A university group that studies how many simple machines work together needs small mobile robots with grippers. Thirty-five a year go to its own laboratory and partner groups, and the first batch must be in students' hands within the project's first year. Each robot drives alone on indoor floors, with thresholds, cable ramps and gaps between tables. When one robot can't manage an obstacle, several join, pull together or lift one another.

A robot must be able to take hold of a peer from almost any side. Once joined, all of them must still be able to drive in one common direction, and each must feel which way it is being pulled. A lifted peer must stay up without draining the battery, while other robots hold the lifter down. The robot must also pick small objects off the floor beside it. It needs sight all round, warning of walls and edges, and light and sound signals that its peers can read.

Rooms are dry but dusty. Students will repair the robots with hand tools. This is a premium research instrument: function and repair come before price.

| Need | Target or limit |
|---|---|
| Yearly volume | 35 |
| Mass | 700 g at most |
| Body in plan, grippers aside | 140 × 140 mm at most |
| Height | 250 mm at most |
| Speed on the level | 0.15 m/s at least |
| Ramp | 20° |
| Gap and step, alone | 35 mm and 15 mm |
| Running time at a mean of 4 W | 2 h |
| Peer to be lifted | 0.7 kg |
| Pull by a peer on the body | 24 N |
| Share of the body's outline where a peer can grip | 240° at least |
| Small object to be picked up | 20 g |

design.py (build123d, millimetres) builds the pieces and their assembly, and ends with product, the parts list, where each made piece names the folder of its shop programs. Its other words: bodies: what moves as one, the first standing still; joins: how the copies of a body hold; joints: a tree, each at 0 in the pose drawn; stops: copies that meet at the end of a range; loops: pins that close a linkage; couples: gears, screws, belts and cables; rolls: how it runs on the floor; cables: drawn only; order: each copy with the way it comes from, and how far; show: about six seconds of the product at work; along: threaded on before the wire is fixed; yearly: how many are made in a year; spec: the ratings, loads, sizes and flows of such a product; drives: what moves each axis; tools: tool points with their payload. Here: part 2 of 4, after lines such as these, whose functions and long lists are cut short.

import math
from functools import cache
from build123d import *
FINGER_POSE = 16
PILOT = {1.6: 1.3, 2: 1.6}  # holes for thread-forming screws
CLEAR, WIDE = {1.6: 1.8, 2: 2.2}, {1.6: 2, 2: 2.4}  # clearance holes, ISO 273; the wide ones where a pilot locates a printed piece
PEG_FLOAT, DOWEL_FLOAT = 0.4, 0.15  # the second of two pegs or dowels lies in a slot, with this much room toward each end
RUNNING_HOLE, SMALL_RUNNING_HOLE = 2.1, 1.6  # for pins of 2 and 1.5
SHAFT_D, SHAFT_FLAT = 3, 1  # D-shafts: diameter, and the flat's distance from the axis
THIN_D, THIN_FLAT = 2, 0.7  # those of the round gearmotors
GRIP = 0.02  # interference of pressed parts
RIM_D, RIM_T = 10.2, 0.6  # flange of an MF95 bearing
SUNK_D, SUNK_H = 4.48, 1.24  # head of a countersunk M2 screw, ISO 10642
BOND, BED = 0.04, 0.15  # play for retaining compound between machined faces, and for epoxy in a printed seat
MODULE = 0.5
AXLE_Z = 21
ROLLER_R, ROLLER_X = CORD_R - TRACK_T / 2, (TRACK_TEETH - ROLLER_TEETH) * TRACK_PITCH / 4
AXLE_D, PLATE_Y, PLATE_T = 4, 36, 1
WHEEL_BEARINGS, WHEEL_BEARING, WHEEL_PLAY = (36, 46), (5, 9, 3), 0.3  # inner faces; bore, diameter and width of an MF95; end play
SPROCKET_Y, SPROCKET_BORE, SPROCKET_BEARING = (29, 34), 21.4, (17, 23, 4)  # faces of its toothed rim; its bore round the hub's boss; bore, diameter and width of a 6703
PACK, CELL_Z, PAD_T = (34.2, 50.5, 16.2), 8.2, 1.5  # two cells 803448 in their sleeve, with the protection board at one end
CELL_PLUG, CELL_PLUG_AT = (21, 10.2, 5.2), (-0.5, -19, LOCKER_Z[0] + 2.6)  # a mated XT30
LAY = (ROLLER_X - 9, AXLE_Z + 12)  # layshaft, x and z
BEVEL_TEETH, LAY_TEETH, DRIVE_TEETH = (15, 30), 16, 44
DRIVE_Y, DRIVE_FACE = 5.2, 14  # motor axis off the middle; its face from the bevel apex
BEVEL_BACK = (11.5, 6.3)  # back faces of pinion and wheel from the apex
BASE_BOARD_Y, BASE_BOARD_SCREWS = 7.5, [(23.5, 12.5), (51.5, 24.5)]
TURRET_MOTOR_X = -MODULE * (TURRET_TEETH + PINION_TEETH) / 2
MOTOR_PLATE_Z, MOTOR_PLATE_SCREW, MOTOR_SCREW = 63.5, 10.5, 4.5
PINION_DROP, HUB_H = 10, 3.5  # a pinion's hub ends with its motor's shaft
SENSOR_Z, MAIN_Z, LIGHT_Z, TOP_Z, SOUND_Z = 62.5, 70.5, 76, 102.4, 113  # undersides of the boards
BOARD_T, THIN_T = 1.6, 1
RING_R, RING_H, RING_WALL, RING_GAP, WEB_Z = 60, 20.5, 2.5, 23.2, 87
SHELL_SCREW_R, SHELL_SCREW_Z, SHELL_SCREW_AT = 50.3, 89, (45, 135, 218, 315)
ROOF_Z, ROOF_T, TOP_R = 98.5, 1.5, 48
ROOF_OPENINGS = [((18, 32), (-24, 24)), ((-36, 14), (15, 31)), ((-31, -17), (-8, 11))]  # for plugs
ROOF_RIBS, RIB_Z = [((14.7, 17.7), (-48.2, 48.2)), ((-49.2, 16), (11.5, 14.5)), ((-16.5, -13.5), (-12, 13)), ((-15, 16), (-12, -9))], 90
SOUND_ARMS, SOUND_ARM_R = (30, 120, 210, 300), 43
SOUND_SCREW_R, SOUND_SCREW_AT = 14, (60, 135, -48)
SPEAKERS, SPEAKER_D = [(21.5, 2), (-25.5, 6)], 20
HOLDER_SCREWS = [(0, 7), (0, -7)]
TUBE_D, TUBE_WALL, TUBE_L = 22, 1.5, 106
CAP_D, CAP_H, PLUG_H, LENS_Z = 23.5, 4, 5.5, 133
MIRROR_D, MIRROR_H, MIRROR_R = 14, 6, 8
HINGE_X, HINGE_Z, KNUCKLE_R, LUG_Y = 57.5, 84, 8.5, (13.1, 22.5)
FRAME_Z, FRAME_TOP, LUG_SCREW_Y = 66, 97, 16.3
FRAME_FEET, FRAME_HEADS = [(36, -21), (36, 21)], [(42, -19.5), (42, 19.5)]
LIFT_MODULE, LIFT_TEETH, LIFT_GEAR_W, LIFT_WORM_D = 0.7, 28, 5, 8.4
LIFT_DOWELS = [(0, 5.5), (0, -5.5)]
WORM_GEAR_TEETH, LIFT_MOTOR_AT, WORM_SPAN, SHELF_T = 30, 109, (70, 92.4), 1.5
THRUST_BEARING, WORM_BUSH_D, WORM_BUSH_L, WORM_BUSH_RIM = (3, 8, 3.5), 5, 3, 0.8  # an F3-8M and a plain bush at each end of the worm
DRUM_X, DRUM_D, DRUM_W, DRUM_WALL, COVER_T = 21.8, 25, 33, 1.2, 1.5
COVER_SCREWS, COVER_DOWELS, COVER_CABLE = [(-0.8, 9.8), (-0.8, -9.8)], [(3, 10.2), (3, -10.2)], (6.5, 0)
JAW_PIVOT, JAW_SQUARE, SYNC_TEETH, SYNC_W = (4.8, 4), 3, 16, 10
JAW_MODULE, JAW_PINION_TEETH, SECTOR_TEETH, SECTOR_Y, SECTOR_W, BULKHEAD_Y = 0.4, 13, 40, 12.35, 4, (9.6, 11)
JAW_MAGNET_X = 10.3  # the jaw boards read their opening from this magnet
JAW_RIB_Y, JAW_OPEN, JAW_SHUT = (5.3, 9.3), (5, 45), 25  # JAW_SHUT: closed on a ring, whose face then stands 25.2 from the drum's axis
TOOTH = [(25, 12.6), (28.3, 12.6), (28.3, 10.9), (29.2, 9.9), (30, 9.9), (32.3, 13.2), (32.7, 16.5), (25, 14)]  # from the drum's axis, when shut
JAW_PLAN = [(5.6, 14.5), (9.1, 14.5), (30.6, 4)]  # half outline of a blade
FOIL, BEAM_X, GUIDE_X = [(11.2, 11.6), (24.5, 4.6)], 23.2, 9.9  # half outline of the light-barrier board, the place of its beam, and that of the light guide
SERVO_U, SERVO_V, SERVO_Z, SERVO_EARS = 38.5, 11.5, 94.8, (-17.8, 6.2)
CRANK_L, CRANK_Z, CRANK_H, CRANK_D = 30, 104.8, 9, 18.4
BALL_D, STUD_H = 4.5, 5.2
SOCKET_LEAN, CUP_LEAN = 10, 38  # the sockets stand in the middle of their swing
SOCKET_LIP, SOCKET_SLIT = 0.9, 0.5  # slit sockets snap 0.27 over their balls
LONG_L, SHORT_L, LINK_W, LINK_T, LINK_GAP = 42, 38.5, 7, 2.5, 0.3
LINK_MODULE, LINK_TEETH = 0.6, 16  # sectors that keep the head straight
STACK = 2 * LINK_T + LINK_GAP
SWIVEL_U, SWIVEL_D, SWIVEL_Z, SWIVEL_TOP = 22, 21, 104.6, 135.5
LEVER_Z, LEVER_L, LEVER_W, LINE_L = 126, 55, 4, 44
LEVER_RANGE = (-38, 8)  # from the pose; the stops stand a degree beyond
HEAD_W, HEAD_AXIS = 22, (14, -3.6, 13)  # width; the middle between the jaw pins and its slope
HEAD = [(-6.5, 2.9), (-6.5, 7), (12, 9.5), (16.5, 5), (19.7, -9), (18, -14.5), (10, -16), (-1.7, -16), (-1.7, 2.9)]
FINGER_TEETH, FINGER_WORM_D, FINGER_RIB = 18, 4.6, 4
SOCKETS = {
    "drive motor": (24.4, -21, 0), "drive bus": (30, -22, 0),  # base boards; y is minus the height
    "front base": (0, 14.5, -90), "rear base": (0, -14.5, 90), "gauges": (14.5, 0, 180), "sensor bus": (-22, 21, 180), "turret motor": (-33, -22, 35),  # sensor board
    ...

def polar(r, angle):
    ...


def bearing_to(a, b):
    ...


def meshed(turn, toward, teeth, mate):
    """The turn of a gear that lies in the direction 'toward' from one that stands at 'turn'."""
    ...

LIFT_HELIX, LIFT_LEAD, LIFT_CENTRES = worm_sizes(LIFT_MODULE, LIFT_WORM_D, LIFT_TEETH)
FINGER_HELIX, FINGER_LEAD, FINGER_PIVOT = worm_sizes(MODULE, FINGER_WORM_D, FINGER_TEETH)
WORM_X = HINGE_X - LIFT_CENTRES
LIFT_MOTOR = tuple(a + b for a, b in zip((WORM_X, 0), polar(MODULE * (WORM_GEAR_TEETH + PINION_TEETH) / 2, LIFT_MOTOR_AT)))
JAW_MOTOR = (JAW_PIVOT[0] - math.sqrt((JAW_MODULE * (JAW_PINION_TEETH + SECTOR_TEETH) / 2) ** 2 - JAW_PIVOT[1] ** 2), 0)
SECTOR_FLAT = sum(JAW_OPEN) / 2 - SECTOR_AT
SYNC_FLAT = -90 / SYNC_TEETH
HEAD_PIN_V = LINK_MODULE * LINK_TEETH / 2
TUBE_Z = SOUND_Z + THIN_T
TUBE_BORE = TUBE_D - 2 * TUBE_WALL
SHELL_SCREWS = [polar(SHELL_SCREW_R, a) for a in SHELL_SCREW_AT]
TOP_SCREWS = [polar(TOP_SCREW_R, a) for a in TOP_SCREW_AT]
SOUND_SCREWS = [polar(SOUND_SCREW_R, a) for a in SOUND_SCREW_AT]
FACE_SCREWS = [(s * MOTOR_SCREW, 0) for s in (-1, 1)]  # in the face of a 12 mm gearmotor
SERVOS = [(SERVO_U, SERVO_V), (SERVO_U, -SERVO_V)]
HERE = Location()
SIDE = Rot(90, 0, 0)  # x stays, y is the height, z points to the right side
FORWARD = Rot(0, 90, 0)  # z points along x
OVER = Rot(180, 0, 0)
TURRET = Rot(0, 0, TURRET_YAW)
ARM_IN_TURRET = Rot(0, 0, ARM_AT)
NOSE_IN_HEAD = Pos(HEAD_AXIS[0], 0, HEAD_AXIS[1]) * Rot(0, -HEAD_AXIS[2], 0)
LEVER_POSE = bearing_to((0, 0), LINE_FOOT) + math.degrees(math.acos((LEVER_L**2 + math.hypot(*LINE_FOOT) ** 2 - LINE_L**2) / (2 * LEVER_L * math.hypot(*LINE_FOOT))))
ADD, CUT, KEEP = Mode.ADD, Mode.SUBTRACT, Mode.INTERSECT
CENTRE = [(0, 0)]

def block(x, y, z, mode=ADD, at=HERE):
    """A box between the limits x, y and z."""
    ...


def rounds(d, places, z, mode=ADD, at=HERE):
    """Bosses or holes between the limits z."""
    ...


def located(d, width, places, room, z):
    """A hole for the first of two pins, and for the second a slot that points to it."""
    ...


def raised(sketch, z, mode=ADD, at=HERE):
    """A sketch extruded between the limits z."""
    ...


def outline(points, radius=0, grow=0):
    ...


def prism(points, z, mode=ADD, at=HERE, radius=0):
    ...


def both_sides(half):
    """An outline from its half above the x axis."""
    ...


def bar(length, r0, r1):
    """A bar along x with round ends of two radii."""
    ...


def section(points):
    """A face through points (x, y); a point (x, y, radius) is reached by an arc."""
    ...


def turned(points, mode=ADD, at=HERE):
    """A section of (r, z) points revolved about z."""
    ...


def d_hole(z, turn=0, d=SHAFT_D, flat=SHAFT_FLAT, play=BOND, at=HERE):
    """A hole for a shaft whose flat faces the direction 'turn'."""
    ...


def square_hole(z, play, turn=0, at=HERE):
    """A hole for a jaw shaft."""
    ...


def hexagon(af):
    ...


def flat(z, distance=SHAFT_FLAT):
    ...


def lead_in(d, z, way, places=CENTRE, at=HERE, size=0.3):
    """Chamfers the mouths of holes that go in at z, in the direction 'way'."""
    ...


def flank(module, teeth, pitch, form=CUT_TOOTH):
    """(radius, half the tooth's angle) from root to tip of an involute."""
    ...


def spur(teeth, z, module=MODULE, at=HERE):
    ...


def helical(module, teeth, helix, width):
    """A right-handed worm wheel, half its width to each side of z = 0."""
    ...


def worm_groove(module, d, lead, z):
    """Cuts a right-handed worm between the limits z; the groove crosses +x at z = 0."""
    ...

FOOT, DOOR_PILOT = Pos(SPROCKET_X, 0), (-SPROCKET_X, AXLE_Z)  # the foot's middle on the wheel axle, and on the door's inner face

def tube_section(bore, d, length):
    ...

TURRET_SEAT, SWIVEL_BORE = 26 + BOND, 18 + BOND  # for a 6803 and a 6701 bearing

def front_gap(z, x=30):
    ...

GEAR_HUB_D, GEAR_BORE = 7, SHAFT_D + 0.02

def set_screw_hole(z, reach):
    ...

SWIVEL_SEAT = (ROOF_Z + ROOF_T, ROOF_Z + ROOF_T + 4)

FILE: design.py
def make_upper_shell():
    """Flat roof on a slightly conical skirt, with a rim round the top board, and the seats of the arm."""
    roof, swivel = ROOF_Z + ROOF_T, [(SWIVEL_U, 0)]
    ears = [(SERVO_U + e, v) for _, v in SERVOS for e in SERVO_EARS]
    with BuildPart() as part:
        turned([(0, ROOF_Z), (49.6, ROOF_Z), (52, WEB_Z), (53.6, WEB_Z), (52.4, 97.5), (51.4, ROOF_Z), (51.4, TOP_Z - 0.8), (49.6, TOP_Z + 1), (TOP_R + 0.3, TOP_Z + 1), (TOP_R + 0.3, roof), (0, roof)])
        for a in SHELL_SCREW_AT:  # notches of the four long screws
            prism([(47, WEB_Z), (53.2, WEB_Z), (52, 97), (50.5, ROOF_Z + 0.5), (47, ROOF_Z + 0.5)], (-3.2, 3.2), at=Rot(0, 0, a) * SIDE)
            raised(bar(6, 2.1, 2.1), (SHELL_SCREW_Z, TOP_Z + 2), CUT, Rot(0, 0, a) * Pos(SHELL_SCREW_R, 0))
        rounds(CLEAR[2], SHELL_SCREWS, (WEB_Z, SHELL_SCREW_Z), CUT)
        front_gap((WEB_Z, FRAME_TOP + 0.2))
        rounds(4.6, TOP_SCREWS, (ROOF_Z - 2.5, TOP_Z))
        rounds(PILOT[2], TOP_SCREWS, (ROOF_Z - 2.5, TOP_Z), CUT)
        for x, y in ROOF_RIBS:  # they take a knock on the tube
            block(x, y, (RIB_Z, ROOF_Z))
        # Servo posts, and the seat of a 6701 bearing
        rounds(3.6, ears, (SERVO_Z, ROOF_Z), at=ARM_IN_TURRET)
        rounds(SWIVEL_D, swivel, SWIVEL_SEAT, at=ARM_IN_TURRET)
        rounds(SWIVEL_BORE, swivel, SWIVEL_SEAT, CUT, ARM_IN_TURRET)
        lead_in(18, SWIVEL_SEAT[1], -1, swivel, ARM_IN_TURRET)
        rounds(16, swivel, (ROOF_Z, roof), CUT, ARM_IN_TURRET)
        rounds(PILOT[1.6], ears, (SERVO_Z, roof), CUT, ARM_IN_TURRET)
        rounds(8.6, SERVOS, (ROOF_Z, roof), CUT, ARM_IN_TURRET)
        rounds(8, CENTRE, (ROOF_Z, roof), CUT)
        rounds(CLEAR[2], HOLDER_SCREWS, (ROOF_Z, roof), CUT)
        located(CLEAR[2], CLEAR[2], FRAME_HEADS, PEG_FLOAT, (ROOF_Z, roof))  # for the lift frame's pegs
        for x, y in ROOF_OPENINGS:
            prism([(x[0], y[0]), (x[1], y[0]), (x[1], y[1]), (x[0], y[1])], (ROOF_Z, roof), CUT, radius=3)
    return part.part


def make_top_board():
    """Supply, converters and the arm's drivers."""
    with BuildPart() as part:
        rounds(2 * TOP_R, CENTRE, (0, BOARD_T))
        raised(bar(SWIVEL_U, 10, SWIVEL_D / 2 + 0.4), (0, BOARD_T), CUT, ARM_IN_TURRET)
        rounds(9, SERVOS, (0, BOARD_T), CUT, ARM_IN_TURRET)
        rounds(CLEAR[2], TOP_SCREWS, (0, BOARD_T), CUT)
    return part.part


def make_sound_board():
    """X-shaped board of the microphones and speakers."""
    with BuildPart() as part:
        rounds(38, CENTRE, (0, THIN_T))
        for a in SOUND_ARMS:
            raised(bar(SOUND_ARM_R, 4.5, 3.6), (0, THIN_T), at=Rot(0, 0, a))
        for x, y in SPEAKERS:
            raised(bar(math.hypot(x, y), 14, SPEAKER_D / 2 - 1), (0, THIN_T), at=Rot(0, 0, bearing_to((0, 0), (x, y))))
        prism([(8, -8), (11, -30), (21, -30), (21, -8)], (0, THIN_T), radius=2)
        raised(bar(SWIVEL_U, TUBE_BORE / 2 + 0.2, SWIVEL_D / 2 + 1), (0, THIN_T), CUT, ARM_IN_TURRET)
        rounds(CLEAR[1.6], SOUND_SCREWS, (0, THIN_T), CUT)
    return part.part


CAMERA_D = 13


def make_camera_holder():
    """Carries camera, sound board and tube."""
    foot, spigot, bore = ROOF_Z + ROOF_T, TUBE_BORE / 2 - BED, (CAMERA_D + BED) / 2
    with BuildPart() as part:
        turned([(4, foot), (9.5, foot), (9.5, SOUND_Z - 1.5), (TUBE_D / 2, SOUND_Z - 1.5), (TUBE_D / 2, SOUND_Z), (spigot, SOUND_Z), (spigot, TUBE_Z + 4.5), (8.6, TUBE_Z + 6), (8.5, LENS_Z - 0.5), (8, LENS_Z),
                (bore + 0.3, LENS_Z), (bore, LENS_Z - 0.5), (bore, SOUND_Z - 2), (4, SOUND_Z - 4)])
        for a in SOUND_SCREW_AT:
            raised(bar(SOUND_SCREW_R - 9.5, 2.2, 2), (SOUND_Z - 4.5, SOUND_Z), at=Rot(0, 0, a) * Pos(9.5, 0))
        rounds(PILOT[1.6], SOUND_SCREWS, (SOUND_Z - 4.5, SOUND_Z), CUT)
        rounds(PILOT[2], HOLDER_SCREWS, (foot, foot + 6), CUT)
    return part.part


def make_tube():
    with BuildPart() as part:
        turned(tube_section(TUBE_BORE, TUBE_D, TUBE_L))
    return part.part


CAP_SEAT = CAP_H - 2.5
CAP = [(CLEAR[2] / 2, -PLUG_H), (TUBE_BORE / 2 - 0.4, -PLUG_H), (TUBE_BORE / 2 - BED, -PLUG_H + 0.8), (TUBE_BORE / 2 - BED, 0), (CAP_D / 2, 0), (CAP_D / 2, 1.8), (8.5, CAP_H), (2.1, CAP_H), (2.1, CAP_SEAT), (CLEAR[2] / 2, CAP_SEAT)]


def make_cap():
    with BuildPart() as part:
        turned(CAP)
    return part.part


MIRROR_RIM = -MIRROR_H + MIRROR_R - math.sqrt(MIRROR_R**2 - (MIRROR_D / 2) ** 2)
MIRROR = [(MIRROR_D / 2, 0), (1, 0), (1, -3.7), (0.8, -3.7), (0.8, -4.5), (0, -5), (0, -MIRROR_H), (MIRROR_D / 2, MIRROR_RIM, -MIRROR_R)]


def make_mirror():
    """Polished spherical mirror of the all-round camera."""
    with BuildPart() as part:
        turned(MIRROR)
    return part.part


# ==== Rigid gripper
LIFT_MOTOR_SCREWS = [(LIFT_MOTOR[0] + s * MOTOR_SCREW, LIFT_MOTOR[1]) for s in (-1, 1)]
LUG_SCREW_Z = HINGE_Z + 2 + 4
LUG_SEAT = LUG_SCREW_Z - 0.4
CABLE_Z = HINGE_Z - 3.8
FRAME_BACK, WORM_ROOM = 46, 5.4  # the wall's inner face, and the radius of the worm's recess in it


def make_lift_frame():
    """Closes the ring's gap: hinge lugs outside, worm bearings and motor shelf inside."""
    hinge, worm, (low, high) = [(HINGE_X, HINGE_Z)], [(WORM_X, 0)], (WORM_SPAN[0] - WORM_BUSH_RIM - BED, WORM_SPAN[1] + WORM_BUSH_RIM + BED)
    y, shelf = RING_GAP - 0.2, FRAME_Z + SHELF_T
    with BuildPart() as part:
        prism([(FRAME_BACK, FRAME_Z), (54, FRAME_Z), (54, FRAME_TOP - 2), (52, FRAME_TOP), (FRAME_BACK, FRAME_TOP)], (-y, y), at=SIDE)
        for s in (-1, 1):
            raised(bar(HINGE_X - 51, KNUCKLE_R, KNUCKLE_R), [s * v for v in LUG_Y], at=SIDE * Pos(51, HINGE_Z))
        block((40, FRAME_BACK), (-y, y), (FRAME_Z, FRAME_TOP), CUT)
        block((33.2, FRAME_BACK), (-y, y), (FRAME_Z, shelf))
        block((WORM_X - 5.2, FRAME_BACK), (-5.2, 5.2), (FRAME_Z, FRAME_TOP))
        for x, v in FRAME_HEADS:
            block((x, FRAME_BACK), (v - 2.3, v + 2.3), (FRAME_TOP - 8, FRAME_TOP))
        rounds(4.6, FRAME_HEADS, (FRAME_TOP - 8, ROOF_Z))
        rounds(2, FRAME_HEADS, (ROOF_Z, ROOF_Z + ROOF_T))  # pegs in the roof
        rounds(5.4, FRAME_FEET, (FRAME_Z, shelf))
        # Room for knuckles, gear and worm
        rounds(2 * KNUCKLE_R + 0.8, hinge, (-LUG_Y[0], LUG_Y[0]), CUT, SIDE)
        rounds(22, hinge, (-LIFT_GEAR_W / 2 - 0.5, LIFT_GEAR_W / 2 + 0.5), CUT, SIDE)
        rounds(2 * WORM_ROOM, worm, (low, high), CUT)
        block((WORM_X - WORM_ROOM, FRAME_BACK), (-WORM_ROOM, WORM_ROOM), (low, high), CUT)
        # One bore for the two bushes, whose flanges seat the thrust bearings and lie in a bed of epoxy that takes up the print's error
        rounds(WORM_BUSH_D + BOND, worm, (FRAME_Z, FRAME_TOP), CUT)
        lead_in(WORM_BUSH_D, low, -1, worm, size=0.2)
        lead_in(WORM_BUSH_D, high, 1, worm, size=0.2)
        rounds(4.2, [LIFT_MOTOR], (FRAME_Z, shelf), CUT)
        rounds(WIDE[1.6], LIFT_MOTOR_SCREWS, (FRAME_Z, shelf), CUT)
        rounds(CLEAR[2], FRAME_FEET, (FRAME_Z, shelf), CUT)
        # Hinge pin, its two clamping screws, and a cable slot in each lug
        rounds(4, hinge, (-y, y), CUT, SIDE)
        lugs = [(HINGE_X, s * LUG_SCREW_Y) for s in (-1, 1)]
        rounds(3, lugs, (HINGE_Z, FRAME_TOP), CUT)
        rounds(4.2, lugs, (LUG_SEAT, FRAME_TOP), CUT)
        for s in (-1, 1):
            block((44, HINGE_X + 2), (s * 18.6, s * 24), (CABLE_Z - 1.3, CABLE_Z + 1.1), CUT)
    return part.part


WORM_BUSH = [(GEAR_BORE / 2, WORM_BUSH_RIM + WORM_BUSH_L), (WORM_BUSH_D / 2 - 0.3, WORM_BUSH_RIM + WORM_BUSH_L), (WORM_BUSH_D / 2, WORM_BUSH_RIM + WORM_BUSH_L - 0.3), (WORM_BUSH_D / 2, WORM_BUSH_RIM),
             (4.2, WORM_BUSH_RIM), (4.2, 0), (GEAR_BORE / 2, 0)]


def make_worm_bush():
    """Carries the worm's shaft, and backs a thrust bearing"""
    with BuildPart() as part:
        turned(WORM_BUSH)
    return part.part


WORM_THREAD = (-5, 4.3)
WORM_ENDS = (WORM_SPAN[0] + THRUST_BEARING[2] - HINGE_Z + 0.03, WORM_SPAN[1] - THRUST_BEARING[2] - HINGE_Z - 0.03)
WORM_SCREW_Z, WORM_HUB_R, WORM_HUB = -8.7, 4, (WORM_ENDS[0], -6.9)
WORM_NECK_R, WORM_TIP_R = LIFT_WORM_D / 2 - 1.25 * LIFT_MODULE - 0.1, LIFT_WORM_D / 2 + LIFT_MODULE
LIFT_WORM = [(GEAR_BORE / 2, WORM_ENDS[0]), (WORM_NECK_R, WORM_ENDS[0]), (WORM_NECK_R, WORM_THREAD[0]), (WORM_TIP_R, WORM_THREAD[0]),
             (WORM_TIP_R, WORM_THREAD[1]), (WORM_NECK_R, WORM_THREAD[1]), (WORM_NECK_R, WORM_ENDS[1]), (GEAR_BORE / 2, WORM_ENDS[1])]


def make_lift_worm():
    """Self-locking worm of tempered steel that holds a lifted robot without power. It runs in MoS2 grease"""
    with BuildPart() as part:
        turned(LIFT_WORM)
        worm_groove(LIFT_MODULE, LIFT_WORM_D, LIFT_LEAD, WORM_THREAD)
        turned(tube_section(GEAR_BORE, 2 * WORM_HUB_R, WORM_HUB[1] - WORM_HUB[0]), at=Pos(0, 0, WORM_HUB[0]))
        set_screw_hole(WORM_SCREW_Z, WORM_HUB_R + 1)
    return part.part


def shaft_section(z0, z1, r=SHAFT_D / 2):
    return [(0, z0), (r - 0.3, z0), (r, z0 + 0.3), (r, z1 - 0.3), (r - 0.3, z1), (0, z1)]


WORM_SHAFT_Z = FRAME_Z + SHELF_T - PINION_DROP
WORM_SHAFT = shaft_section(WORM_SHAFT_Z, WORM_SPAN[1] + 4, SHAFT_D / 2 - 0.01)
WORM_SHAFT_FLATS = [(WORM_SHAFT_Z, WORM_SHAFT_Z + 4), (HINGE_Z + WORM_SCREW_Z - 2, HINGE_Z + WORM_SCREW_Z + 2)]


def make_worm_shaft():
    """Carries the lift worm and its gear"""
    with BuildPart() as part:
        turned(WORM_SHAFT)
        for span in WORM_SHAFT_FLATS:
            flat(span)
    return part.part


HINGE_BORE, KNUCKLE_Y = 4.05, LUG_Y[0] - 0.3


JAW_PIVOTS = [JAW_PIVOT, (JAW_PIVOT[0], -JAW_PIVOT[1])]
JAW_MOTOR_SCREWS = [(JAW_MOTOR[0], s * MOTOR_SCREW) for s in (-1, 1)]
PINION_JOURNAL, COVER_DOWEL_D, COVER_SLOT_W = 4, 1.5, 1.54


def make_drum():
    """Housing of the jaw drive, with its two knuckles; z is its axis."""
    half, hinge, knuckles, bulkhead = DRUM_W / 2, [(-DRUM_X, 0)], (-KNUCKLE_Y, KNUCKLE_Y), [-v for v in BULKHEAD_Y]
    with BuildPart() as part:
        rounds(2 * KNUCKLE_R, hinge, knuckles)
        block((-DRUM_X, 0), (-5, 5), knuckles)
        rounds(DRUM_D, CENTRE, (-half, half))
        rounds(22.4, hinge, (-LIFT_GEAR_W / 2 - 0.15, LIFT_GEAR_W / 2 + 0.15), CUT)
        rounds(DRUM_D - 2 * DRUM_WALL, CENTRE, (-half, half), CUT, Rot(0, 0, bearing_to((0, 0), COVER_SCREWS[0])))
        prism(both_sides([(-5.1, 6.1), (5.1, 6.1)]), (bulkhead[0], half), CUT, Pos(*JAW_MOTOR), 1.1)
        rounds(DRUM_D - 1, CENTRE, bulkhead)
        for places, r in ((COVER_SCREWS, 1.9), (COVER_DOWELS, 1.6)):
            for x, y in places:
                raised(bar(2.3 - r, r, r), (-half, half), at=Pos(x, y) * Rot(0, 0, bearing_to((0, 0), (x, y))))
        block((JAW_MAGNET_X - 0.7, DRUM_D / 2 - 0.5), (-2.6, 2.6), (-3, 3))
        rounds(4 + BED, CENTRE, (JAW_MAGNET_X, DRUM_D), CUT, FORWARD)
        for s in (-1, 1):
            block((2.5, DRUM_D), (-DRUM_D, DRUM_D), (s * (JAW_RIB_Y[0] - 0.2), s * (JAW_RIB_Y[1] + 0.3)), CUT)
            rounds(PILOT[1.6], COVER_SCREWS, (s * half, s * (half - 5)), CUT)
            rounds(COVER_DOWEL_D, COVER_DOWELS, (s * half, s * (half - 4.5)), CUT)
        rounds(4.7, JAW_PIVOTS, bulkhead, CUT)
        rounds(4.1, [JAW_MOTOR], bulkhead, CUT)
        rounds(CLEAR[1.6], JAW_MOTOR_SCREWS, bulkhead, CUT)
        rounds(2.2, [(COVER_CABLE[0] + 0.8, COVER_CABLE[1])], bulkhead, CUT)
        rounds(HINGE_BORE, hinge, knuckles, CUT)
        rounds(2, [(x - DRUM_X, y) for x, y in LIFT_DOWELS], knuckles, CUT)
    return part.part


def make_drum_cover():
    """End plate of the drum, on two dowels in a hole and a slot: greased bearing of both jaw shafts and of the pinion."""
    with BuildPart() as part:
        rounds(DRUM_D, CENTRE, (0, COVER_T))
        rounds(JAW_SQUARE, JAW_PIVOTS, (0, COVER_T), CUT)
        rounds(PINION_JOURNAL, [JAW_MOTOR], (0, COVER_T), CUT)
        located(COVER_DOWEL_D, COVER_SLOT_W, COVER_DOWELS, DOWEL_FLOAT, (0, COVER_T))
        rounds(CLEAR[1.6], COVER_SCREWS, (0, COVER_T), CUT)
        rounds(2.8, [COVER_CABLE], (0, COVER_T), CUT)
    return part.part


JAW_SHOULDER, JAW_SHAFT_END, JAW_JOURNAL_R = DRUM_W / 2 - 0.2, DRUM_W / 2 + COVER_T, JAW_SQUARE / 2 - 0.04
JAW_JOURNAL = [(JAW_JOURNAL_R - 0.2, JAW_SHAFT_END), (JAW_JOURNAL_R, JAW_SHAFT_END - 0.2), (JAW_JOURNAL_R, JAW_SHOULDER)]


def make_jaw_shaft():
    """Key steel, DIN 6880, with turned journals. Its square carries 0.33 N m into the nylon jaw at 14 MPa"""
    half = JAW_SQUARE / 2
    with BuildPart() as part:
        block((-half, half), (-half, half), (-JAW_SHOULDER, JAW_SHOULDER))
        for turn in (HERE, OVER):
            turned([(0, JAW_SHAFT_END), *JAW_JOURNAL, (0, JAW_SHOULDER)], at=turn)
    return part.part


def make_sync_gear():
    """Steel gears that keep the jaws symmetric: 0.32 N m puts 54 MPa on a tooth's root"""
    with BuildPart() as part:
        spur(SYNC_TEETH, (-SYNC_W / 2, SYNC_W / 2))
        square_hole((-SYNC_W / 2, SYNC_W / 2), BOND, SYNC_FLAT)
    return part.part


JAW_PINION_HUB = [(PINION_JOURNAL / 2 - 0.2, JAW_SHAFT_END - SECTOR_Y), (PINION_JOURNAL / 2 - 0.03, JAW_SHAFT_END - SECTOR_Y - 0.2), (PINION_JOURNAL / 2 - 0.03, SECTOR_W)]


def make_jaw_pinion():
    """Hardened pinion on the jaw motor; its hub runs in the cover, and takes the tooth force off the motor's shaft"""
    with BuildPart() as part:
        spur(JAW_PINION_TEETH, (0, SECTOR_W), JAW_MODULE)
        turned([(0, JAW_PINION_HUB[0][1]), *JAW_PINION_HUB, (0, SECTOR_W)])
        d_hole((0, JAW_PINION_HUB[0][1]))
    return part.part


SECTOR_R, SECTOR_HALF = JAW_MODULE * (SECTOR_TEETH / 2 + 1), 3.5 * 360 / SECTOR_TEETH
SECTOR_BLANK = [(0, 0), polar(SECTOR_R, -SECTOR_HALF), (*polar(SECTOR_R, SECTOR_HALF), -SECTOR_R)]


def sector_blank():
    with BuildSketch() as sketch:
        add(section(SECTOR_BLANK))
        Circle(3.2)
    return sketch.sketch


def make_jaw_sector():
    """Hardened; turns the upper jaw's shaft"""
    with BuildPart() as part:
        spur(SECTOR_TEETH, (0, SECTOR_W), JAW_MODULE)
        raised(sector_blank(), (0, SECTOR_W), KEEP)
        square_hole((0, SECTOR_W), BOND, SECTOR_FLAT)
    return part.part


FOIL_T, FOIL_Z, JAW_FACE = 0.8, 1.1, -0.7


def make_jaw():
    """Tapered blade on two ribs that reach into the drum. Its tooth hooks square behind the ring's lip; the slanted back leads it in."""
    tip, in_drum = JAW_PLAN[-1][0], lambda angle: SIDE * Rot(0, 0, -angle) * Pos(-JAW_PIVOT[0], -JAW_PIVOT[1])
    with BuildPart() as part:
        raised(section([(5, JAW_FACE), (tip, JAW_FACE), (tip, 0.7), (tip - 3, 3.7, -3), (5, 4.1)]), (-15, 15), at=SIDE)
        prism(TOOTH, (-15, 15), at=in_drum(JAW_SHUT))
        prism(both_sides(JAW_PLAN), (-7, 5), KEEP)
        for s in (-1, 1):  # the tooth's slanted flanks centre the ring
            prism([(s * 7.6, JAW_FACE), (s * 1.2, -5.9), (s * 10, -5.9), (s * 10, JAW_FACE)], (21, tip), CUT, FORWARD * Rot(0, 0, 90))
        block((GUIDE_X - 1.8, GUIDE_X + 1.7), (-4, 4), (3.7, 5.9))
        for angle in JAW_OPEN:
            rounds(DRUM_D + 0.8, CENTRE, (-16, 16), CUT, in_drum(angle))
        for s in (-1, 1):
            raised(bar(9, 3.6, 2.2), [s * v for v in JAW_RIB_Y], at=SIDE * Rot(0, 0, 10))
        square_hole((-16, 16), BED, at=SIDE)
        raised(outline(both_sides(FOIL), grow=0.2), (-3, FOIL_Z), CUT)
        raised(bar(4.8, 1, 1), (-2, FOIL_Z + 1.4), CUT, Pos(SOCKETS["jaw leads"][0], -SOCKETS["jaw leads"][1] - 2.4) * Rot(0, 0, 90))  # room for the board's solder joints
        rounds(1.2, [(GUIDE_X, 0)], (-2, 7), CUT)  # for the light guide
    return part.part


def make_jaw_board():
    """Light barrier and opening sensor in the face of a jaw."""
    with BuildPart() as part:
        prism(both_sides(FOIL), (0, FOIL_T), radius=0.6)
    return part.part


# ==== Scissor arm
SPLINE_D, SPLINE_TOP, SPLINE_TEETH, SPLINE_THREAD = 4, 108, 15, 5.6
CRANK_FLOOR = CRANK_H - 1.5


def spline_section(grow=0):
    return [polar(SPLINE_D / 2 + grow - 0.3 * (k % 2), 180 * k / SPLINE_TEETH) for k in range(2 * SPLINE_TEETH)]


def make_crank():
    """Drum-shaped servo horn with one arm; its socket fits the 4 mm spline of a sub-micro servo."""
    r = CRANK_D / 2
    with BuildPart() as part:
        turned([(0, 0), (3.6, 0), (3.6, 5), (r - 1.4, 5), (r - 1.4, 0), (r, 0), (r, CRANK_H - 0.5), (r - 0.5, CRANK_H), (r - 1.6, CRANK_H), (r - 2, CRANK_FLOOR), (0, CRANK_FLOOR)])
        raised(bar(CRANK_L - r - 2.5, 3.9, 2.5), (CRANK_H - STACK, CRANK_H), at=Pos(r + 2.5, 0))
        prism(spline_section(), (0, SPLINE_TOP - CRANK_Z), CUT)
        rounds(CLEAR[2], CENTRE, (0, CRANK_H), CUT)
        rounds(2, [(CRANK_L, 0)], (0, CRANK_H), CUT)
    return part.part


CRANK_DISC_T = 0.8


def make_crank_disc():
    with BuildPart() as part:
        turned(tube_section(CLEAR[2], 10, CRANK_DISC_T))
    return part.part


PIN_R, CLIP_Z = 1 + GRIP / 2, -STACK - 0.1
PIN_SHANK = [(0, CLIP_Z - 1.1), (0.8, CLIP_Z - 1.1), (PIN_R, CLIP_Z - 0.9), (PIN_R, CLIP_Z - 0.45), (0.75, CLIP_Z - 0.45), (0.75, CLIP_Z), (PIN_R, CLIP_Z), (PIN_R, 0), (2, 0), (2, 0.6)]
NECK_R, NECK_FILLET = 0.7, 0.5
NECK_ANGLE = -math.degrees(math.acos((NECK_R + NECK_FILLET) / (BALL_D / 2 + NECK_FILLET)))
NECK_TOP, BALL_FOOT = polar(BALL_D / 2 + NECK_FILLET, NECK_ANGLE)[1], polar(BALL_D / 2, NECK_ANGLE)
BALL_STUD = PIN_SHANK + [(NECK_R + NECK_FILLET, PIN_SHANK[-1][1]), (NECK_R, PIN_SHANK[-1][1] + NECK_FILLET, NECK_FILLET), (NECK_R, STUD_H + NECK_TOP), (BALL_FOOT[0], STUD_H + BALL_FOOT[1], NECK_FILLET),
                         (0, STUD_H + BALL_D / 2, -BALL_D / 2)]
ELBOW_PIN = PIN_SHANK + [(1.5, 1.1), (0, 1.1)]


def make_ball_stud():
    with BuildPart() as part:
        turned(BALL_STUD)
    return part.part


def make_elbow_pin():
    with BuildPart() as part:
        turned(ELBOW_PIN)
    return part.part


LAYER = (LINK_GAP / 2, STACK / 2)


def socket(place):
    with Locations(place):
        Sphere(BALL_D / 2 + 0.05, mode=CUT)

def long_link(hole, lean):
    """From the ball socket over the scissor's middle to an elbow."""
    with BuildPart() as part:
        raised(bar(2 * LONG_L - 15, LINK_W / 2, LINK_W / 2), LAYER, at=Pos(15, 0))
        turned(both_sides([(1, SOCKET_LIP), (2.2, SOCKET_LIP), (3.7, 1.3)]), at=Rot(0, lean, 0))
        prism([(2.7, -0.9), (9, -1.2), (14, LAYER[0]), (14, LAYER[1]), (9, 1.4), (2.7, 0.9)], (-2.2, 2.2), at=SIDE)
        socket((0, 0, 0))
        block((-5, 0), (-SOCKET_SLIT / 2, SOCKET_SLIT / 2), (-3, 3), CUT)
        rounds(hole, [(LONG_L, 0), (2 * LONG_L, 0)], LAYER, CUT)
    return part.part


def make_upper_link():
    return long_link(2, -SOCKET_LEAN)


def make_lower_link():
    return long_link(RUNNING_HOLE, SOCKET_LEAN)


def short_link(phase, elbow):
    """From the head to an elbow, with a toothed sector that meshes with the other's."""
    with BuildPart() as part:
        spur(LINK_TEETH, (-STACK / 2, STACK / 2), LINK_MODULE, Rot(0, 0, phase * 360 / LINK_TEETH))
        prism([(0, 0), polar(9, 55), polar(9, 110), polar(9, 165), polar(9, 205)], (-STACK, STACK), KEEP)
        rounds(7, CENTRE, (-STACK / 2, STACK / 2))
        raised(bar(SHORT_L, LINK_W / 2, LINK_W / 2), LAYER)
        rounds(SMALL_RUNNING_HOLE, CENTRE, (-STACK, STACK), CUT)
        rounds(elbow, [(SHORT_L, 0)], LAYER, CUT)
    return part.part


def make_front_short_link():
    return short_link(0, 2)


def make_rear_short_link():
    return short_link(0.5, RUNNING_HOLE)


HEAD_PINS, HEAD_PIN_TOP = [(0, s * HEAD_PIN_V) for s in (1, -1)], 5.5
FINGER_PINS = [(0, s * FINGER_PIVOT) for s in (1, -1)]
FINGER_MOTOR_X, FINGER_MOTOR_BORE, FINGER_SCREW_X, FINGER_INSERT = -4.5, 6.05, -10.5, 6.6
LINK_SLOT_X, MOTOR_WINDOW = 5.8, (5.5, 4.8)  # the end of the links' slot; length and width of the window where the motor's bore runs into its floor
THRUST_X = 3  # the bridge that takes the worm's thrust off the motor
REFLEX_X, REFLEX_Y = 1, 6.5  # the sensor that looks between the jaws


def make_arm_head():
    """Holds the two short links under its roof, and motor, worm and jaws."""
    half, along, across = HEAD_W / 2, NOSE_IN_HEAD * FORWARD, NOSE_IN_HEAD * SIDE
    with BuildPart() as part:
        prism(HEAD, (-half, half), at=SIDE, radius=1.6)
        fillet([e for s in (0, -1) for e in part.faces().sort_by(Axis.Y)[s].edges()], 1.2)
        block((-10, LINK_SLOT_X), (-half, half), (-STACK / 2 - 0.2, STACK / 2 + 0.2), CUT)
        block((LINK_SLOT_X - MOTOR_WINDOW[0], LINK_SLOT_X), (-MOTOR_WINDOW[1] / 2, MOTOR_WINDOW[1] / 2), (-STACK, 0), CUT)
        rounds(FINGER_MOTOR_BORE, CENTRE, (-30, FINGER_MOTOR_X), CUT, along)
        rounds(FINGER_MOTOR_BORE, CENTRE, (FINGER_MOTOR_X, THRUST_X), CUT, along)
        for x, y in FINGER_PINS:
            raised(bar(12, 5.4, 5.4), (-FINGER_RIB / 2 - 0.2, FINGER_RIB / 2 + 0.2), CUT, across * Pos(x, y) * Rot(0, 0, math.copysign(90, y)))
        block((0, 10), (-16, 16), (-FINGER_RIB / 2 - 0.2, FINGER_RIB / 2 + 0.2), CUT, across)
        block((THRUST_X, THRUST_X + 1.4), (-2.1, 2.1), (-3.5, 3.5), at=across)
        rounds(2, FINGER_PINS, (-half, half), CUT, across)
        rounds(1.5, HEAD_PINS, (-17, HEAD_PIN_TOP + 0.8), CUT)
        rounds(3, [(FINGER_SCREW_X, 0)], (-FINGER_INSERT, 0), CUT, NOSE_IN_HEAD)
        rounds(3.6, [(FINGER_SCREW_X, 0)], (-16, -FINGER_INSERT), CUT, NOSE_IN_HEAD)
        rounds(3 + BED, [(0, REFLEX_Y)], (REFLEX_X - 2.2, 10), CUT, along)
        rounds(2.4, [(REFLEX_X - 1, 0)], (-half, -REFLEX_Y), CUT, across)
        rounds(2, [(1.5, 0)], (0, 12), CUT)  # oil hole over the sectors
    return part.part


def finger(phase):
    """Serrated jaw of the arm; its middle rib ends in the teeth that the worm drives."""
    rib = (-FINGER_RIB / 2, FINGER_RIB / 2)
    ridges = [p for k in range(3) for p in ((12 + 2.2 * k, -3.2), (13.1 + 2.2 * k, -4.6))]
    with BuildPart() as root:
        add(helical(MODULE, FINGER_TEETH, FINGER_HELIX, FINGER_RIB).moved(SIDE * Rot(0, 0, phase * 360 / FINGER_TEETH - 90 - FINGER_POSE)))
        block((-6, 6), rib, (-0.8, 6), CUT)
    with BuildPart() as part:
        raised(section([(7, -3.2), *ridges, (18.6, -3.2), (21, -3.6), (23, -FINGER_PIVOT + 0.1), (25.5, -FINGER_PIVOT + 0.1), (27, -3.5), (25.5, -1), (14, 2.2), (8, 1.2), (7, 0)]), (-9, 9), at=SIDE)
        prism(both_sides([(7, 9), (13, 8.5), (27, 3.6)]), (-8, 4), KEEP)
        add(root.part)
        raised(section([(-4.6, -0.8), (3, -0.8), (3, -2.2), (8, -2.2), (13, 1.9), (1, 4.5), (-4.6, 0, -4.6)]), rib, at=SIDE)
        rounds(RUNNING_HOLE, CENTRE, rib, CUT, SIDE)
        rounds(1.5, [(16.5, 0)], (0.5, 4), CUT)
        rounds(1.5, [(20.5, 0)], (-FINGER_PIVOT, -2.6), CUT)  # dimple behind the tip's pad
    return part.part


def make_upper_finger():
    return finger(0.5)


def make_lower_finger():
    return finger(0)


FINGER_WORM_SPAN, FINGER_WORM_R = (-3.5, THRUST_X - 0.3), FINGER_WORM_D / 2 + MODULE


def make_finger_worm():
    """Opens and shuts both fingers"""
    with BuildPart() as part:
        rounds(2 * FINGER_WORM_R, CENTRE, FINGER_WORM_SPAN)
        worm_groove(MODULE, FINGER_WORM_D, FINGER_LEAD, FINGER_WORM_SPAN)
        d_hole(FINGER_WORM_SPAN, d=THIN_D, flat=THIN_FLAT)
    return part.part


LEVER_MOTOR_Z, LEVER_MOTOR_BORE, LEVER_BORE = 108.7, 10.05, SHAFT_D + 0.1
MOUNT_H, MOUNT_SCREW_Z, MOUNT_SEAT, ROUND_SCREWS = 4, 2.3, 8, [(s * 3.5, 0) for s in (-1, 1)]
SWIVEL_SPIGOT = [(5.7, SWIVEL_SEAT[0]), (6 - BOND / 2, SWIVEL_SEAT[0] + 0.5), (6 - BOND / 2, SWIVEL_SEAT[1]), (6.9, SWIVEL_SEAT[1])]
LEVER_ENDS, LEVER_STOPS = (4.2, 3), (LEVER_POSE + LEVER_RANGE[0] - 1, LEVER_POSE + LEVER_RANGE[1] + 1)
TAIL_AT, TAIL_R, TAIL_W = 170, 9.2, 2.6  # the lever's stop finger: its lower face from the lever's line, its reach and its width


def make_swivel_head():
    """Blue head of the arm lift: it follows the arm's swing, and holds motor, bevel gears and lever."""
    r, slot, axis, well = SWIVEL_D / 2, (-LEVER_W / 2 - 0.25, LEVER_W / 2 + 0.25), [(0, LEVER_Z)], LEVER_Z - BEVEL_BACK[0] + 0.3
    at_axis, top, screw = SIDE * Pos(0, LEVER_Z), SWIVEL_TOP - LEVER_Z + 1, [(0, LEVER_MOTOR_Z + MOUNT_SCREW_Z)]
    with BuildPart() as part:
        turned([(LEVER_MOTOR_BORE / 2, SWIVEL_SEAT[0]), *SWIVEL_SPIGOT, (6.9, SWIVEL_Z), (r, SWIVEL_Z), (r, SWIVEL_TOP - 2), (r - 2, SWIVEL_TOP, -2),
                (0, SWIVEL_TOP), (0, LEVER_Z - 4), (4.5, LEVER_Z - 4), (4.5, well), (LEVER_MOTOR_BORE / 2, well)])
        block((-8.1, r + 1), (0, top), slot, CUT, at_axis)
        rounds(16.2, axis, (-4.9, slot[1]), CUT, SIDE)
        rounds(8, axis, (-BEVEL_BACK[1] - 0.15, 0), CUT, SIDE)
        # The lever's stops: the slot's front floor meets its underside, and the end of a pocket its finger
        raised(bar(LEVER_L, *LEVER_ENDS), slot, CUT, at_axis * Rot(0, 0, LEVER_STOPS[0]))
        raised(section([(0, 0), polar(TAIL_R + 0.25, LEVER_STOPS[0] + TAIL_AT - 30), (*polar(TAIL_R + 0.25, LEVER_STOPS[1] + TAIL_AT), -TAIL_R - 0.25)]), slot, CUT, at_axis)
        rounds(LEVER_BORE, axis, (-r, r), CUT, SIDE)
        rounds(CLEAR[2], screw, (0, r), CUT, SIDE)
        rounds(4.2, screw, (MOUNT_SEAT, r), CUT, SIDE)
    return part.part


MOTOR_MOUNT = [(2.05, 0), (5, 0), (5, MOUNT_H), (THIN_D / 2 + 0.025, MOUNT_H), (THIN_D / 2 + 0.025, 0.8), (2.05, 0.8)]


def make_motor_mount():
    """Screwed to the lever motor's face, and by a cross screw to the swivel head; it is also the outer bearing of the motor's shaft"""
    with BuildPart() as part:
        turned(MOTOR_MOUNT)
        rounds(CLEAR[1.6], ROUND_SCREWS, (0, MOUNT_H), CUT)
        rounds(2, [(0, MOUNT_SCREW_Z)], (0, 6), CUT, SIDE)
    return part.part


LEVER_SHAFT = shaft_section(-10, 10)
LEVER_FLAT = (-10, LEVER_W / 2 + 0.2)


def make_lever_shaft():
    """Carries lever and bevel wheel"""
    with BuildPart() as part:
        turned(LEVER_SHAFT)
        flat(LEVER_FLAT)
    return part.part


LEVER_HEX, LINE_PIN_HOLE = 5, 1.55


def make_lever_hub():
    """Spreads the shaft's torque into the nylon lever"""
    with BuildPart() as part:
        prism(hexagon(LEVER_HEX), (-LEVER_W / 2, LEVER_W / 2))
        d_hole((-LEVER_W / 2, LEVER_W / 2))
    return part.part


def make_lever():
    with BuildPart() as part:
        raised(bar(LEVER_L, *LEVER_ENDS), (-LEVER_W / 2, LEVER_W / 2))
        raised(section([(0, 0), (0, -TAIL_W - 1), (math.sqrt(TAIL_R**2 - TAIL_W**2), -TAIL_W), (TAIL_R, 0, -TAIL_R)]), (-LEVER_W / 2, LEVER_W / 2), at=Rot(0, 0, TAIL_AT))
        raised(bar(6, 3.2, 3.1), (-3, 3), at=Pos(LEVER_L - 6, 0))
        block((LEVER_L - 5, LEVER_L + 4), (-4, 4), (-0.9, 0.9), CUT)
        prism(hexagon(LEVER_HEX + BED), (-3, 3), CUT)
        rounds(LINE_PIN_HOLE, [(LEVER_L, 0)], (-3, 3), CUT)
    return part.part


LINE_D, LINE_END, CUP_NECK = 0.8, LINE_L - 3, 7
CUP_R, CUP_SLIT_R, CUP_SLIT_END, CUP_SLITS = 3.7, 0.4, 2.1, (45, 135)  # two crossed slits with round ends leave four fingers


def make_line_cup():
    """Holds the line on the ball in the scissor's middle, and lets go before a link breaks"""
    mouth = Rot(0, 0, -CUP_LEAN)
    with BuildPart() as part:
        Sphere(CUP_R)
        rounds(2.4, CENTRE, (-CUP_NECK, 0), at=FORWARD)
        block((SOCKET_LIP, 5), (-4, 4), (-4, 4), CUT, mouth)
        for turn in CUP_SLITS:
            raised(bar(5, CUP_SLIT_R, CUP_SLIT_R), (-4, 4), CUT, mouth * Rot(turn, 0, 0) * Pos(-CUP_SLIT_END, 0))
        socket((0, 0, 0))
        rounds(LINE_D + BED, CENTRE, (-CUP_NECK, 0), CUT, FORWARD)
    return part.part


# ==== Bought parts
def cross_recess(d, top):
    for turn in (0, 90):
        block((-0.5 * d, 0.5 * d), (-0.12 * d, 0.12 * d), (top - 0.45 * d, top), CUT, Rot(0, 0, turn))


@cache
def tapping(d, length):
    with BuildPart() as part:
        turned([(0, -length), (0.1 * d, -length), (d / 2, 0.8 * d - length), (d / 2, 0), (0.95 * d, 0), (0.95 * d, 0.45 * d), (0.65 * d, 0.83 * d), (0, 0.83 * d)])
        cross_recess(d, 0.83 * d)
    return part.part


@cache
def pan_screw(d, length):
    with BuildPart() as part:
        turned([(0, -length), (0.38 * d, -length), (d / 2, 0.12 * d - length), (d / 2, 0), (d, 0), (d, 0.36 * d), (0.6 * d, 0.8 * d), (0, 0.8 * d)])
        cross_recess(d, 0.8 * d)
    return part.part


def hex_socket(af, z):
    prism(hexagon(af), z, CUT)


@cache
def cap_screw(d, length):
    head, key = {1.6: (3, 1.5), 2: (3.8, 1.5), 3: (5.5, 2.5)}[d]
    with BuildPart() as part:
        turned([(0, -length), (0.38 * d, -length), (d / 2, 0.12 * d - length), (d / 2, 0), (head / 2, 0), (head / 2, 0.9 * d), (head / 2 - 0.2, d), (0, d)])
        hex_socket(key, (0.45 * d, d))
    return part.part


@cache
def sunk_screw(length):
    with BuildPart() as part:
        turned([(0, -length), (0.8, -length), (1, 0.2 - length), (1, -SUNK_H), (SUNK_D / 2, 0), (0, 0)])
        hex_socket(1.3, (-0.9, 0))
    return part.part


@cache
def washer(bore, d, thick):
    with BuildPart() as part:
        turned(tube_section(bore, d, thick))
    return part.part


@cache
def set_screw(length):
    with BuildPart() as part:
        turned([(0, -length), (0.75, -length), (1, 0.25 - length), (1, 0), (0, 0)])
        hex_socket(0.9, (-0.8, 0))
    return part.part


@cache
def dowel(d, length):
    with BuildPart() as part:
        turned([(0, 0), (0.4 * d, 0), (d / 2, 0.1 * d), (d / 2, length - 0.1 * d), (0.4 * d, length), (0, length)])
    return part.part


@cache
def grooved_pin(d, length):
    """Its grooves raise ridges on the half at z = 0."""
    with BuildPart() as part:
        turned([(0, 0), (d / 2 + 0.045, 0), (d / 2 + 0.045, 0.3 * length), (d / 2, 0.38 * length), (d / 2, length - 0.1 * d), (0.4 * d, length), (0, length)])
    return part.part


@cache
def clip(groove, d, thick):
    with BuildPart() as part:
        turned(tube_section(groove, d, thick))
        prism(both_sides([(0, 0.4 * groove), (d, 0.6 * groove)]), (0, thick), CUT)
    return part.part


@cache
def insert(d, length):
    with BuildPart() as part:
        turned(tube_section(d, d + 1, -length))
    return part.part


@cache
def inner_ring(bore, d, width):
    with BuildPart() as part:
        turned(tube_section(bore, bore + 0.32 * (d - bore), width))
    return part.part


@cache
def outer_ring(bore, d, width):
    shield, land = (bore + 0.32 * (d - bore)) / 2 + 0.1, (d - 0.3 * (d - bore)) / 2
    with BuildPart() as part:
        turned([(shield, 0.3), (land, 0.3), (land, 0), (d / 2, 0), (d / 2, width), (land, width), (land, width - 0.3), (shield, width - 0.3)])
    return part.part


@cache
def flanged_ring():
    with BuildPart() as part:
        add(outer_ring(*WHEEL_BEARING))
        turned(tube_section(WHEEL_BEARING[1] - 0.5, RIM_D, RIM_T))
    return part.part


def make_thrust_race():
    """The turning washer of a thrust bearing, with its balls and cage."""
    bore, d, height = THRUST_BEARING
    with BuildPart() as part:
        turned([(bore / 2, height), (bore / 2, height - 1), (2, height - 1), (2, 1), (3.5, 1), (3.5, height - 1), (d / 2 - 0.1, height - 1), (d / 2 - 0.1, height)])
    return part.part


def make_lift_gear():
    """The black worm wheel in the middle of the hinge, dowelled to the drum. Its throat wraps the worm; the flanks are arcs about it"""
    pitch, half, throat, wrap, play = LIFT_CENTRES - LIFT_WORM_D / 2, LIFT_GEAR_W / 2, LIFT_WORM_D / 2 - LIFT_MODULE, 8, 0.03
    tip, side = pitch + 1.5 * LIFT_MODULE, [polar(r, 180 / LIFT_TEETH - a + math.degrees(play / r)) for r, a in flank(LIFT_MODULE, LIFT_TEETH, pitch)]
    (x0, y0), (x1, y1), lip = *side[-2:], math.sqrt(throat**2 - (LIFT_CENTRES - tip) ** 2)
    gap = outline(both_sides([*side, (tip + 0.3, y1 + (tip + 0.3 - x1) * (y1 - y0) / (x1 - x0))]))
    with BuildPart() as cutter:
        revolve(gap.moved(Rot(0, -40, 0) * Pos(-pitch - wrap, 0)), Axis.Y, 80)
    with BuildPart() as part:
        turned([(HINGE_BORE / 2, -half), (tip, -half), (tip, -lip), (tip, lip, throat), (tip, half), (HINGE_BORE / 2, half)])
        add([cutter.part.moved(Rot(0, 0, 360 * (k + 0.5) / LIFT_TEETH) * Rot(-LIFT_HELIX, 0, 0) * Pos(pitch + wrap, 0)) for k in range(LIFT_TEETH)], mode=CUT)
        rounds(2, LIFT_DOWELS, (-half, half), CUT)
    return part.part


def bevel(teeth, mate, back, hub, bore=(SHAFT_D, SHAFT_FLAT)):
    """A stock bevel gear with a D bore; the apex is the origin, the gear lies toward +z."""
    angle = math.atan2(teeth, mate)
    cone, toe = MODULE * math.hypot(teeth, mate) / 2, 0.72
    on_back = lambda out, y=0: Vector(cone * math.sin(angle) + out * math.cos(angle), y, cone * math.cos(angle) - out * math.sin(angle))
    pitch = cone * math.tan(angle)
    side = [polar(r, a) for r, a in flank(MODULE, teeth / math.cos(angle), pitch)]
    heel = [on_back(x - pitch, y) for x, y in both_sides([(side[0][0] - 0.2, side[0][1]), *side[-3:]])]
    tooth = Solid.make_loft([Wire.make_polygon([p * f for p in heel]) for f in (toe, 1)], ruled=True)
    root, under = on_back(-1.25 * MODULE), on_back(-2.4 * MODULE)
    with BuildPart() as part:
        turned([(0, root.Z * toe), (root.X * toe, root.Z * toe), (root.X, root.Z), (under.X, under.Z), (hub / 2, under.Z), (hub / 2, back), (0, back)])
        add([tooth.moved(Rot(0, 0, 360 * k / teeth)) for k in range(teeth)])
        d_hole((0, back), 0, *bore)
    return part.part


def make_bevel_pinion():
    return bevel(*BEVEL_TEETH, BEVEL_BACK[0], 5.5)


def make_lever_pinion():
    return bevel(*BEVEL_TEETH, BEVEL_BACK[0], 6, (THIN_D, THIN_FLAT))


def make_bevel_wheel():
    return bevel(*reversed(BEVEL_TEETH), BEVEL_BACK[1], 7)


@cache
def flat_motor(gearbox=9, can=15, encoder=5):
    """12 mm spur gearmotor; the face is z = 0."""
    plate = outline(both_sides([(-6, 5), (6, 5)]), 1)
    with BuildPart() as part:
        rounds(12, CENTRE, (-gearbox - can, -gearbox))
        block((-6, 6), (-5, 5), (-gearbox - can, 0), KEEP)
        raised(plate, (-gearbox, 0))
        if encoder:
            raised(plate, (-gearbox - can - encoder, -gearbox - can))
        rounds(4, CENTRE, (0, 0.7))
        rounds(SHAFT_D + 0.05, CENTRE, (-4, 0.7), CUT)
        rounds(1.6, FACE_SCREWS, (-2.5, 0), CUT)
    return part.part


def make_lever_motor():
    """10 mm planetary gearmotor."""
    with BuildPart() as part:
        turned([(0, -29), (5, -29), (5, 0), (2, 0), (2, 0.7), (THIN_D / 2 + 0.03, 0.7), (THIN_D / 2 + 0.03, -4), (0, -4)])
        rounds(1.6, ROUND_SCREWS, (-2.5, 0), CUT)
    return part.part


@cache
def motor_shaft(length, d=SHAFT_D, distance=SHAFT_FLAT, plain=0.9):
    with BuildPart() as part:
        turned(shaft_section(-3.9, length, d / 2))
        flat((plain, length), distance)
    return part.part


def make_finger_motor():
    """6 mm planetary gearmotor."""
    with BuildPart() as part:
        turned([(0, -20), (3, -20), (3, 0), (THIN_D / 2 + 0.03, 0), (THIN_D / 2 + 0.03, -4), (0, -4)])
    return part.part


def make_servo():
    """Sub-micro servo; z = 0 is the top of its ears, on the output's axis."""
    with BuildPart() as part:
        block((-15.8, 4.2), (-4, 4), (-13, 3.5))
        block((SERVO_EARS[0] - 2, SERVO_EARS[1] + 2), (-4, 4), (-1, 0))
        rounds(8, CENTRE, (3.5, 9.4))
        rounds(SPLINE_D + 0.1, CENTRE, (5, 9.4), CUT)
        rounds(CLEAR[1.6], [(e, 0) for e in SERVO_EARS], (-1, 0), CUT)
    return part.part


def make_servo_output():
    top = SPLINE_TOP - SERVO_Z
    with BuildPart() as part:
        rounds(SPLINE_D, CENTRE, (5.1, CRANK_Z - SERVO_Z - 0.2))
        prism(spline_section(), (CRANK_Z - SERVO_Z - 0.2, top))
        rounds(2, CENTRE, (top - SPLINE_THREAD, top), CUT)
    return part.part


def make_cell_pack():
    """Two prismatic lithium-ion cells in one sleeve, with fibre end caps toward the doors. A pull ribbon lies folded on the end at the door"""
    x, y, t = PACK[0] / 2, PACK[1] / 2, PACK[2]
    with BuildPart() as part:
        prism(both_sides([(-x, t / 2), (x, t / 2)]), (-y, y), at=Pos(0, 0, t / 2) * SIDE, radius=1.2)
        block((-6, 6), (-y - 0.2, -y), (0, t))
    return part.part


def make_cell_plug():
    """XT30 plug and socket in the leads"""
    length, width, height = (v / 2 for v in CELL_PLUG)
    with BuildPart() as part:
        prism([(-height, -width), (height, -width), (height, width - 1.5), (height - 1.5, width), (1.5 - height, width), (-height, width - 1.5)], (-length, length), at=FORWARD)
    return part.part


@cache
def magnet(d, height):
    with BuildPart() as part:
        rounds(d, CENTRE, (0, height))
    return part.part


def make_lift_line():
    """Clear nylon line, knotted in a loop round the lever's pin."""
    with BuildPart() as part:
        Torus(1.25, LINE_D / 2)
        rounds(2 * LINE_D - 0.1, CENTRE, (1.2, 2.8), at=FORWARD)
        rounds(LINE_D, CENTRE, (2, LINE_END), at=FORWARD)
    return part.part


def make_gauge():
    """Foil half bridge on a spoke of the flexure"""
    with BuildPart() as part:
        block((-3.5, 3.5), (-2, 2), (0, 0.3))
    return part.part


def make_camera():
    with BuildPart() as part:
        turned([(0, -20), (CAMERA_D / 2, -20), (CAMERA_D / 2, 0), (7.5, 0), (7.5, 8.8), (7, 9.4), (5.6, 9.4), (5, 7.5), (0, 7.5)])
    return part.part


def make_lens():
    with BuildPart() as part:
        turned([(0, 0), (4.8, 0), (4.8, 0.3), (0, 1.6, -9.5)])
    return part.part


def make_speaker():
    r = SPEAKER_D / 2
    with BuildPart() as part:
        turned([(0, 0), (6, 0), (6, 1.5), (r, 2.8), (r, 4.2), (r - 1, 4.2), (r - 1.2, 3.4), (7.2, 3.8), (6, 3.1), (4.8, 3.5), (3.4, 2.8), (0, 3.8, -6.3)])
    return part.part


def make_microphone():
    with BuildPart() as part:
        turned([(0, 0), (3, 0), (3, 4.7), (2.7, 5), (2.2, 5), (2.2, 4.7), (0, 4.7)])
    return part.part


def make_red_plug():
    """Ten-way ribbon plug of 1.27 pitch, in its socket."""
    with BuildPart() as part:
        block((-2.5, 2.5), (-7.5, 7.5), (0, 4))
        block((-2.7, 2.7), (-8.3, 8.3), (4, 8))
        for k in range(5):
            block((-0.8, 0.8), (2.54 * k - 5.8, 2.54 * k - 4.3), (7, 8), CUT)
    return part.part


COMPUTER = (42.9, 26.4)  # an Onion Omega2+


def make_computer():
    """Linux module with its wireless LAN, on two rows of pins."""
    x, y = (v / 2 for v in COMPUTER)
    with BuildPart() as part:
        block((-x, x), (-y, y), (2, 3.2))
        block((-13, 16), (2.5 - y, y - 2.5), (3.2, 5.5))
        for s in (-1, 1):
            block((-14.9, 17.2), (s * (y - 2), s * y), (0, 2))
    return part.part


def make_reflex_sensor():
    """Looks between the fingers"""
    with BuildPart() as part:
        turned([(0, 0), (1.5, 0), (1.5, 2.6), (1.1, 3), (0, 3)])
    return part.part


def make_wire_tie():
    with BuildPart() as part:
        turned([(1.7, -1.25), (2.5, -1.25), (2.5, 1.25), (1.7, 1.25)], at=FORWARD)
        block((-1.8, 1.8), (-1.8, 1.8), (2, 5))
    return part.part


TIE_X = 34


def make_cable_tie():
    """Round the lever and its wires; x lies along the lever."""
    with BuildPart() as part:
        prism(both_sides([(-2.8, 4.3), (2.8, 4.3)]), (-1.25, 1.25), at=FORWARD, radius=1.2)
        block((-2, 2), (4, 8), (-2.2, 2.2))
        block((-3, 3), (-3.5, 3.5), (-2, 2), CUT)
        block((-3, 3), (3.5, 6.2), (-1.4, 1.4), CUT)
    return part.part


# ==== Places
HALVES = [HERE, Rot(0, 0, 180)]  # the base is the same seen from the right and from the left
# In each half the motor drives the roller of the other side.
ROLLER_TURN = 0
GEAR_TURN = meshed(ROLLER_TURN, bearing_to((ROLLER_X, -AXLE_Z), (LAY[0], -LAY[1])), DRIVE_TEETH, LAY_TEETH)
LEFTWARD = Rot(-90, 0, 0)
DRIVEN = [h * Pos(ROLLER_X, 0, AXLE_Z) * LEFTWARD for h in HALVES]
IDLERS = [h * Pos(ROLLER_X, 0, AXLE_Z) * SIDE for h in HALVES]
WHEELS = [h * Pos(0, 0, AXLE_Z) * SIDE for h in HALVES]
SPROCKETS = [w * FOOT * Pos(0, 0, SPROCKET_Y[0]) for w in WHEELS]
LAYSHAFTS = [h * Pos(LAY[0], 0, LAY[1]) * LEFTWARD * Rot(0, 0, GEAR_TURN) for h in HALVES]
APEXES = [h * Pos(LAY[0], -DRIVE_Y, LAY[1]) for h in HALVES]
BACKWARD = Rot(0, -90, 0)
DRIVE_PINION_TURN = 90 + 180 / BEVEL_TEETH[0] - (GEAR_TURN - 180) * BEVEL_TEETH[1] / BEVEL_TEETH[0]
DRIVE_PINIONS = [a * BACKWARD * Rot(0, 0, DRIVE_PINION_TURN) for a in APEXES]
DRIVE_MOTORS = [a * Pos(-DRIVE_FACE, 0, 0) * FORWARD for a in APEXES]
PLATES = [h * Pos(s * ROLLER_X, 0, AXLE_Z) * SIDE * Pos(0, 0, PLATE_Y) * Rot(0, 0, 90 - 90 * s) for h in HALVES for s in (1, -1)]
BASE_BOARDS = [h * SIDE * Pos(0, 0, BASE_BOARD_Y) for h in HALVES]
TURRET_MOTOR = TURRET * Pos(TURRET_MOTOR_X, 0, MOTOR_PLATE_Z + PLATE_T) * Rot(0, 0, 90)
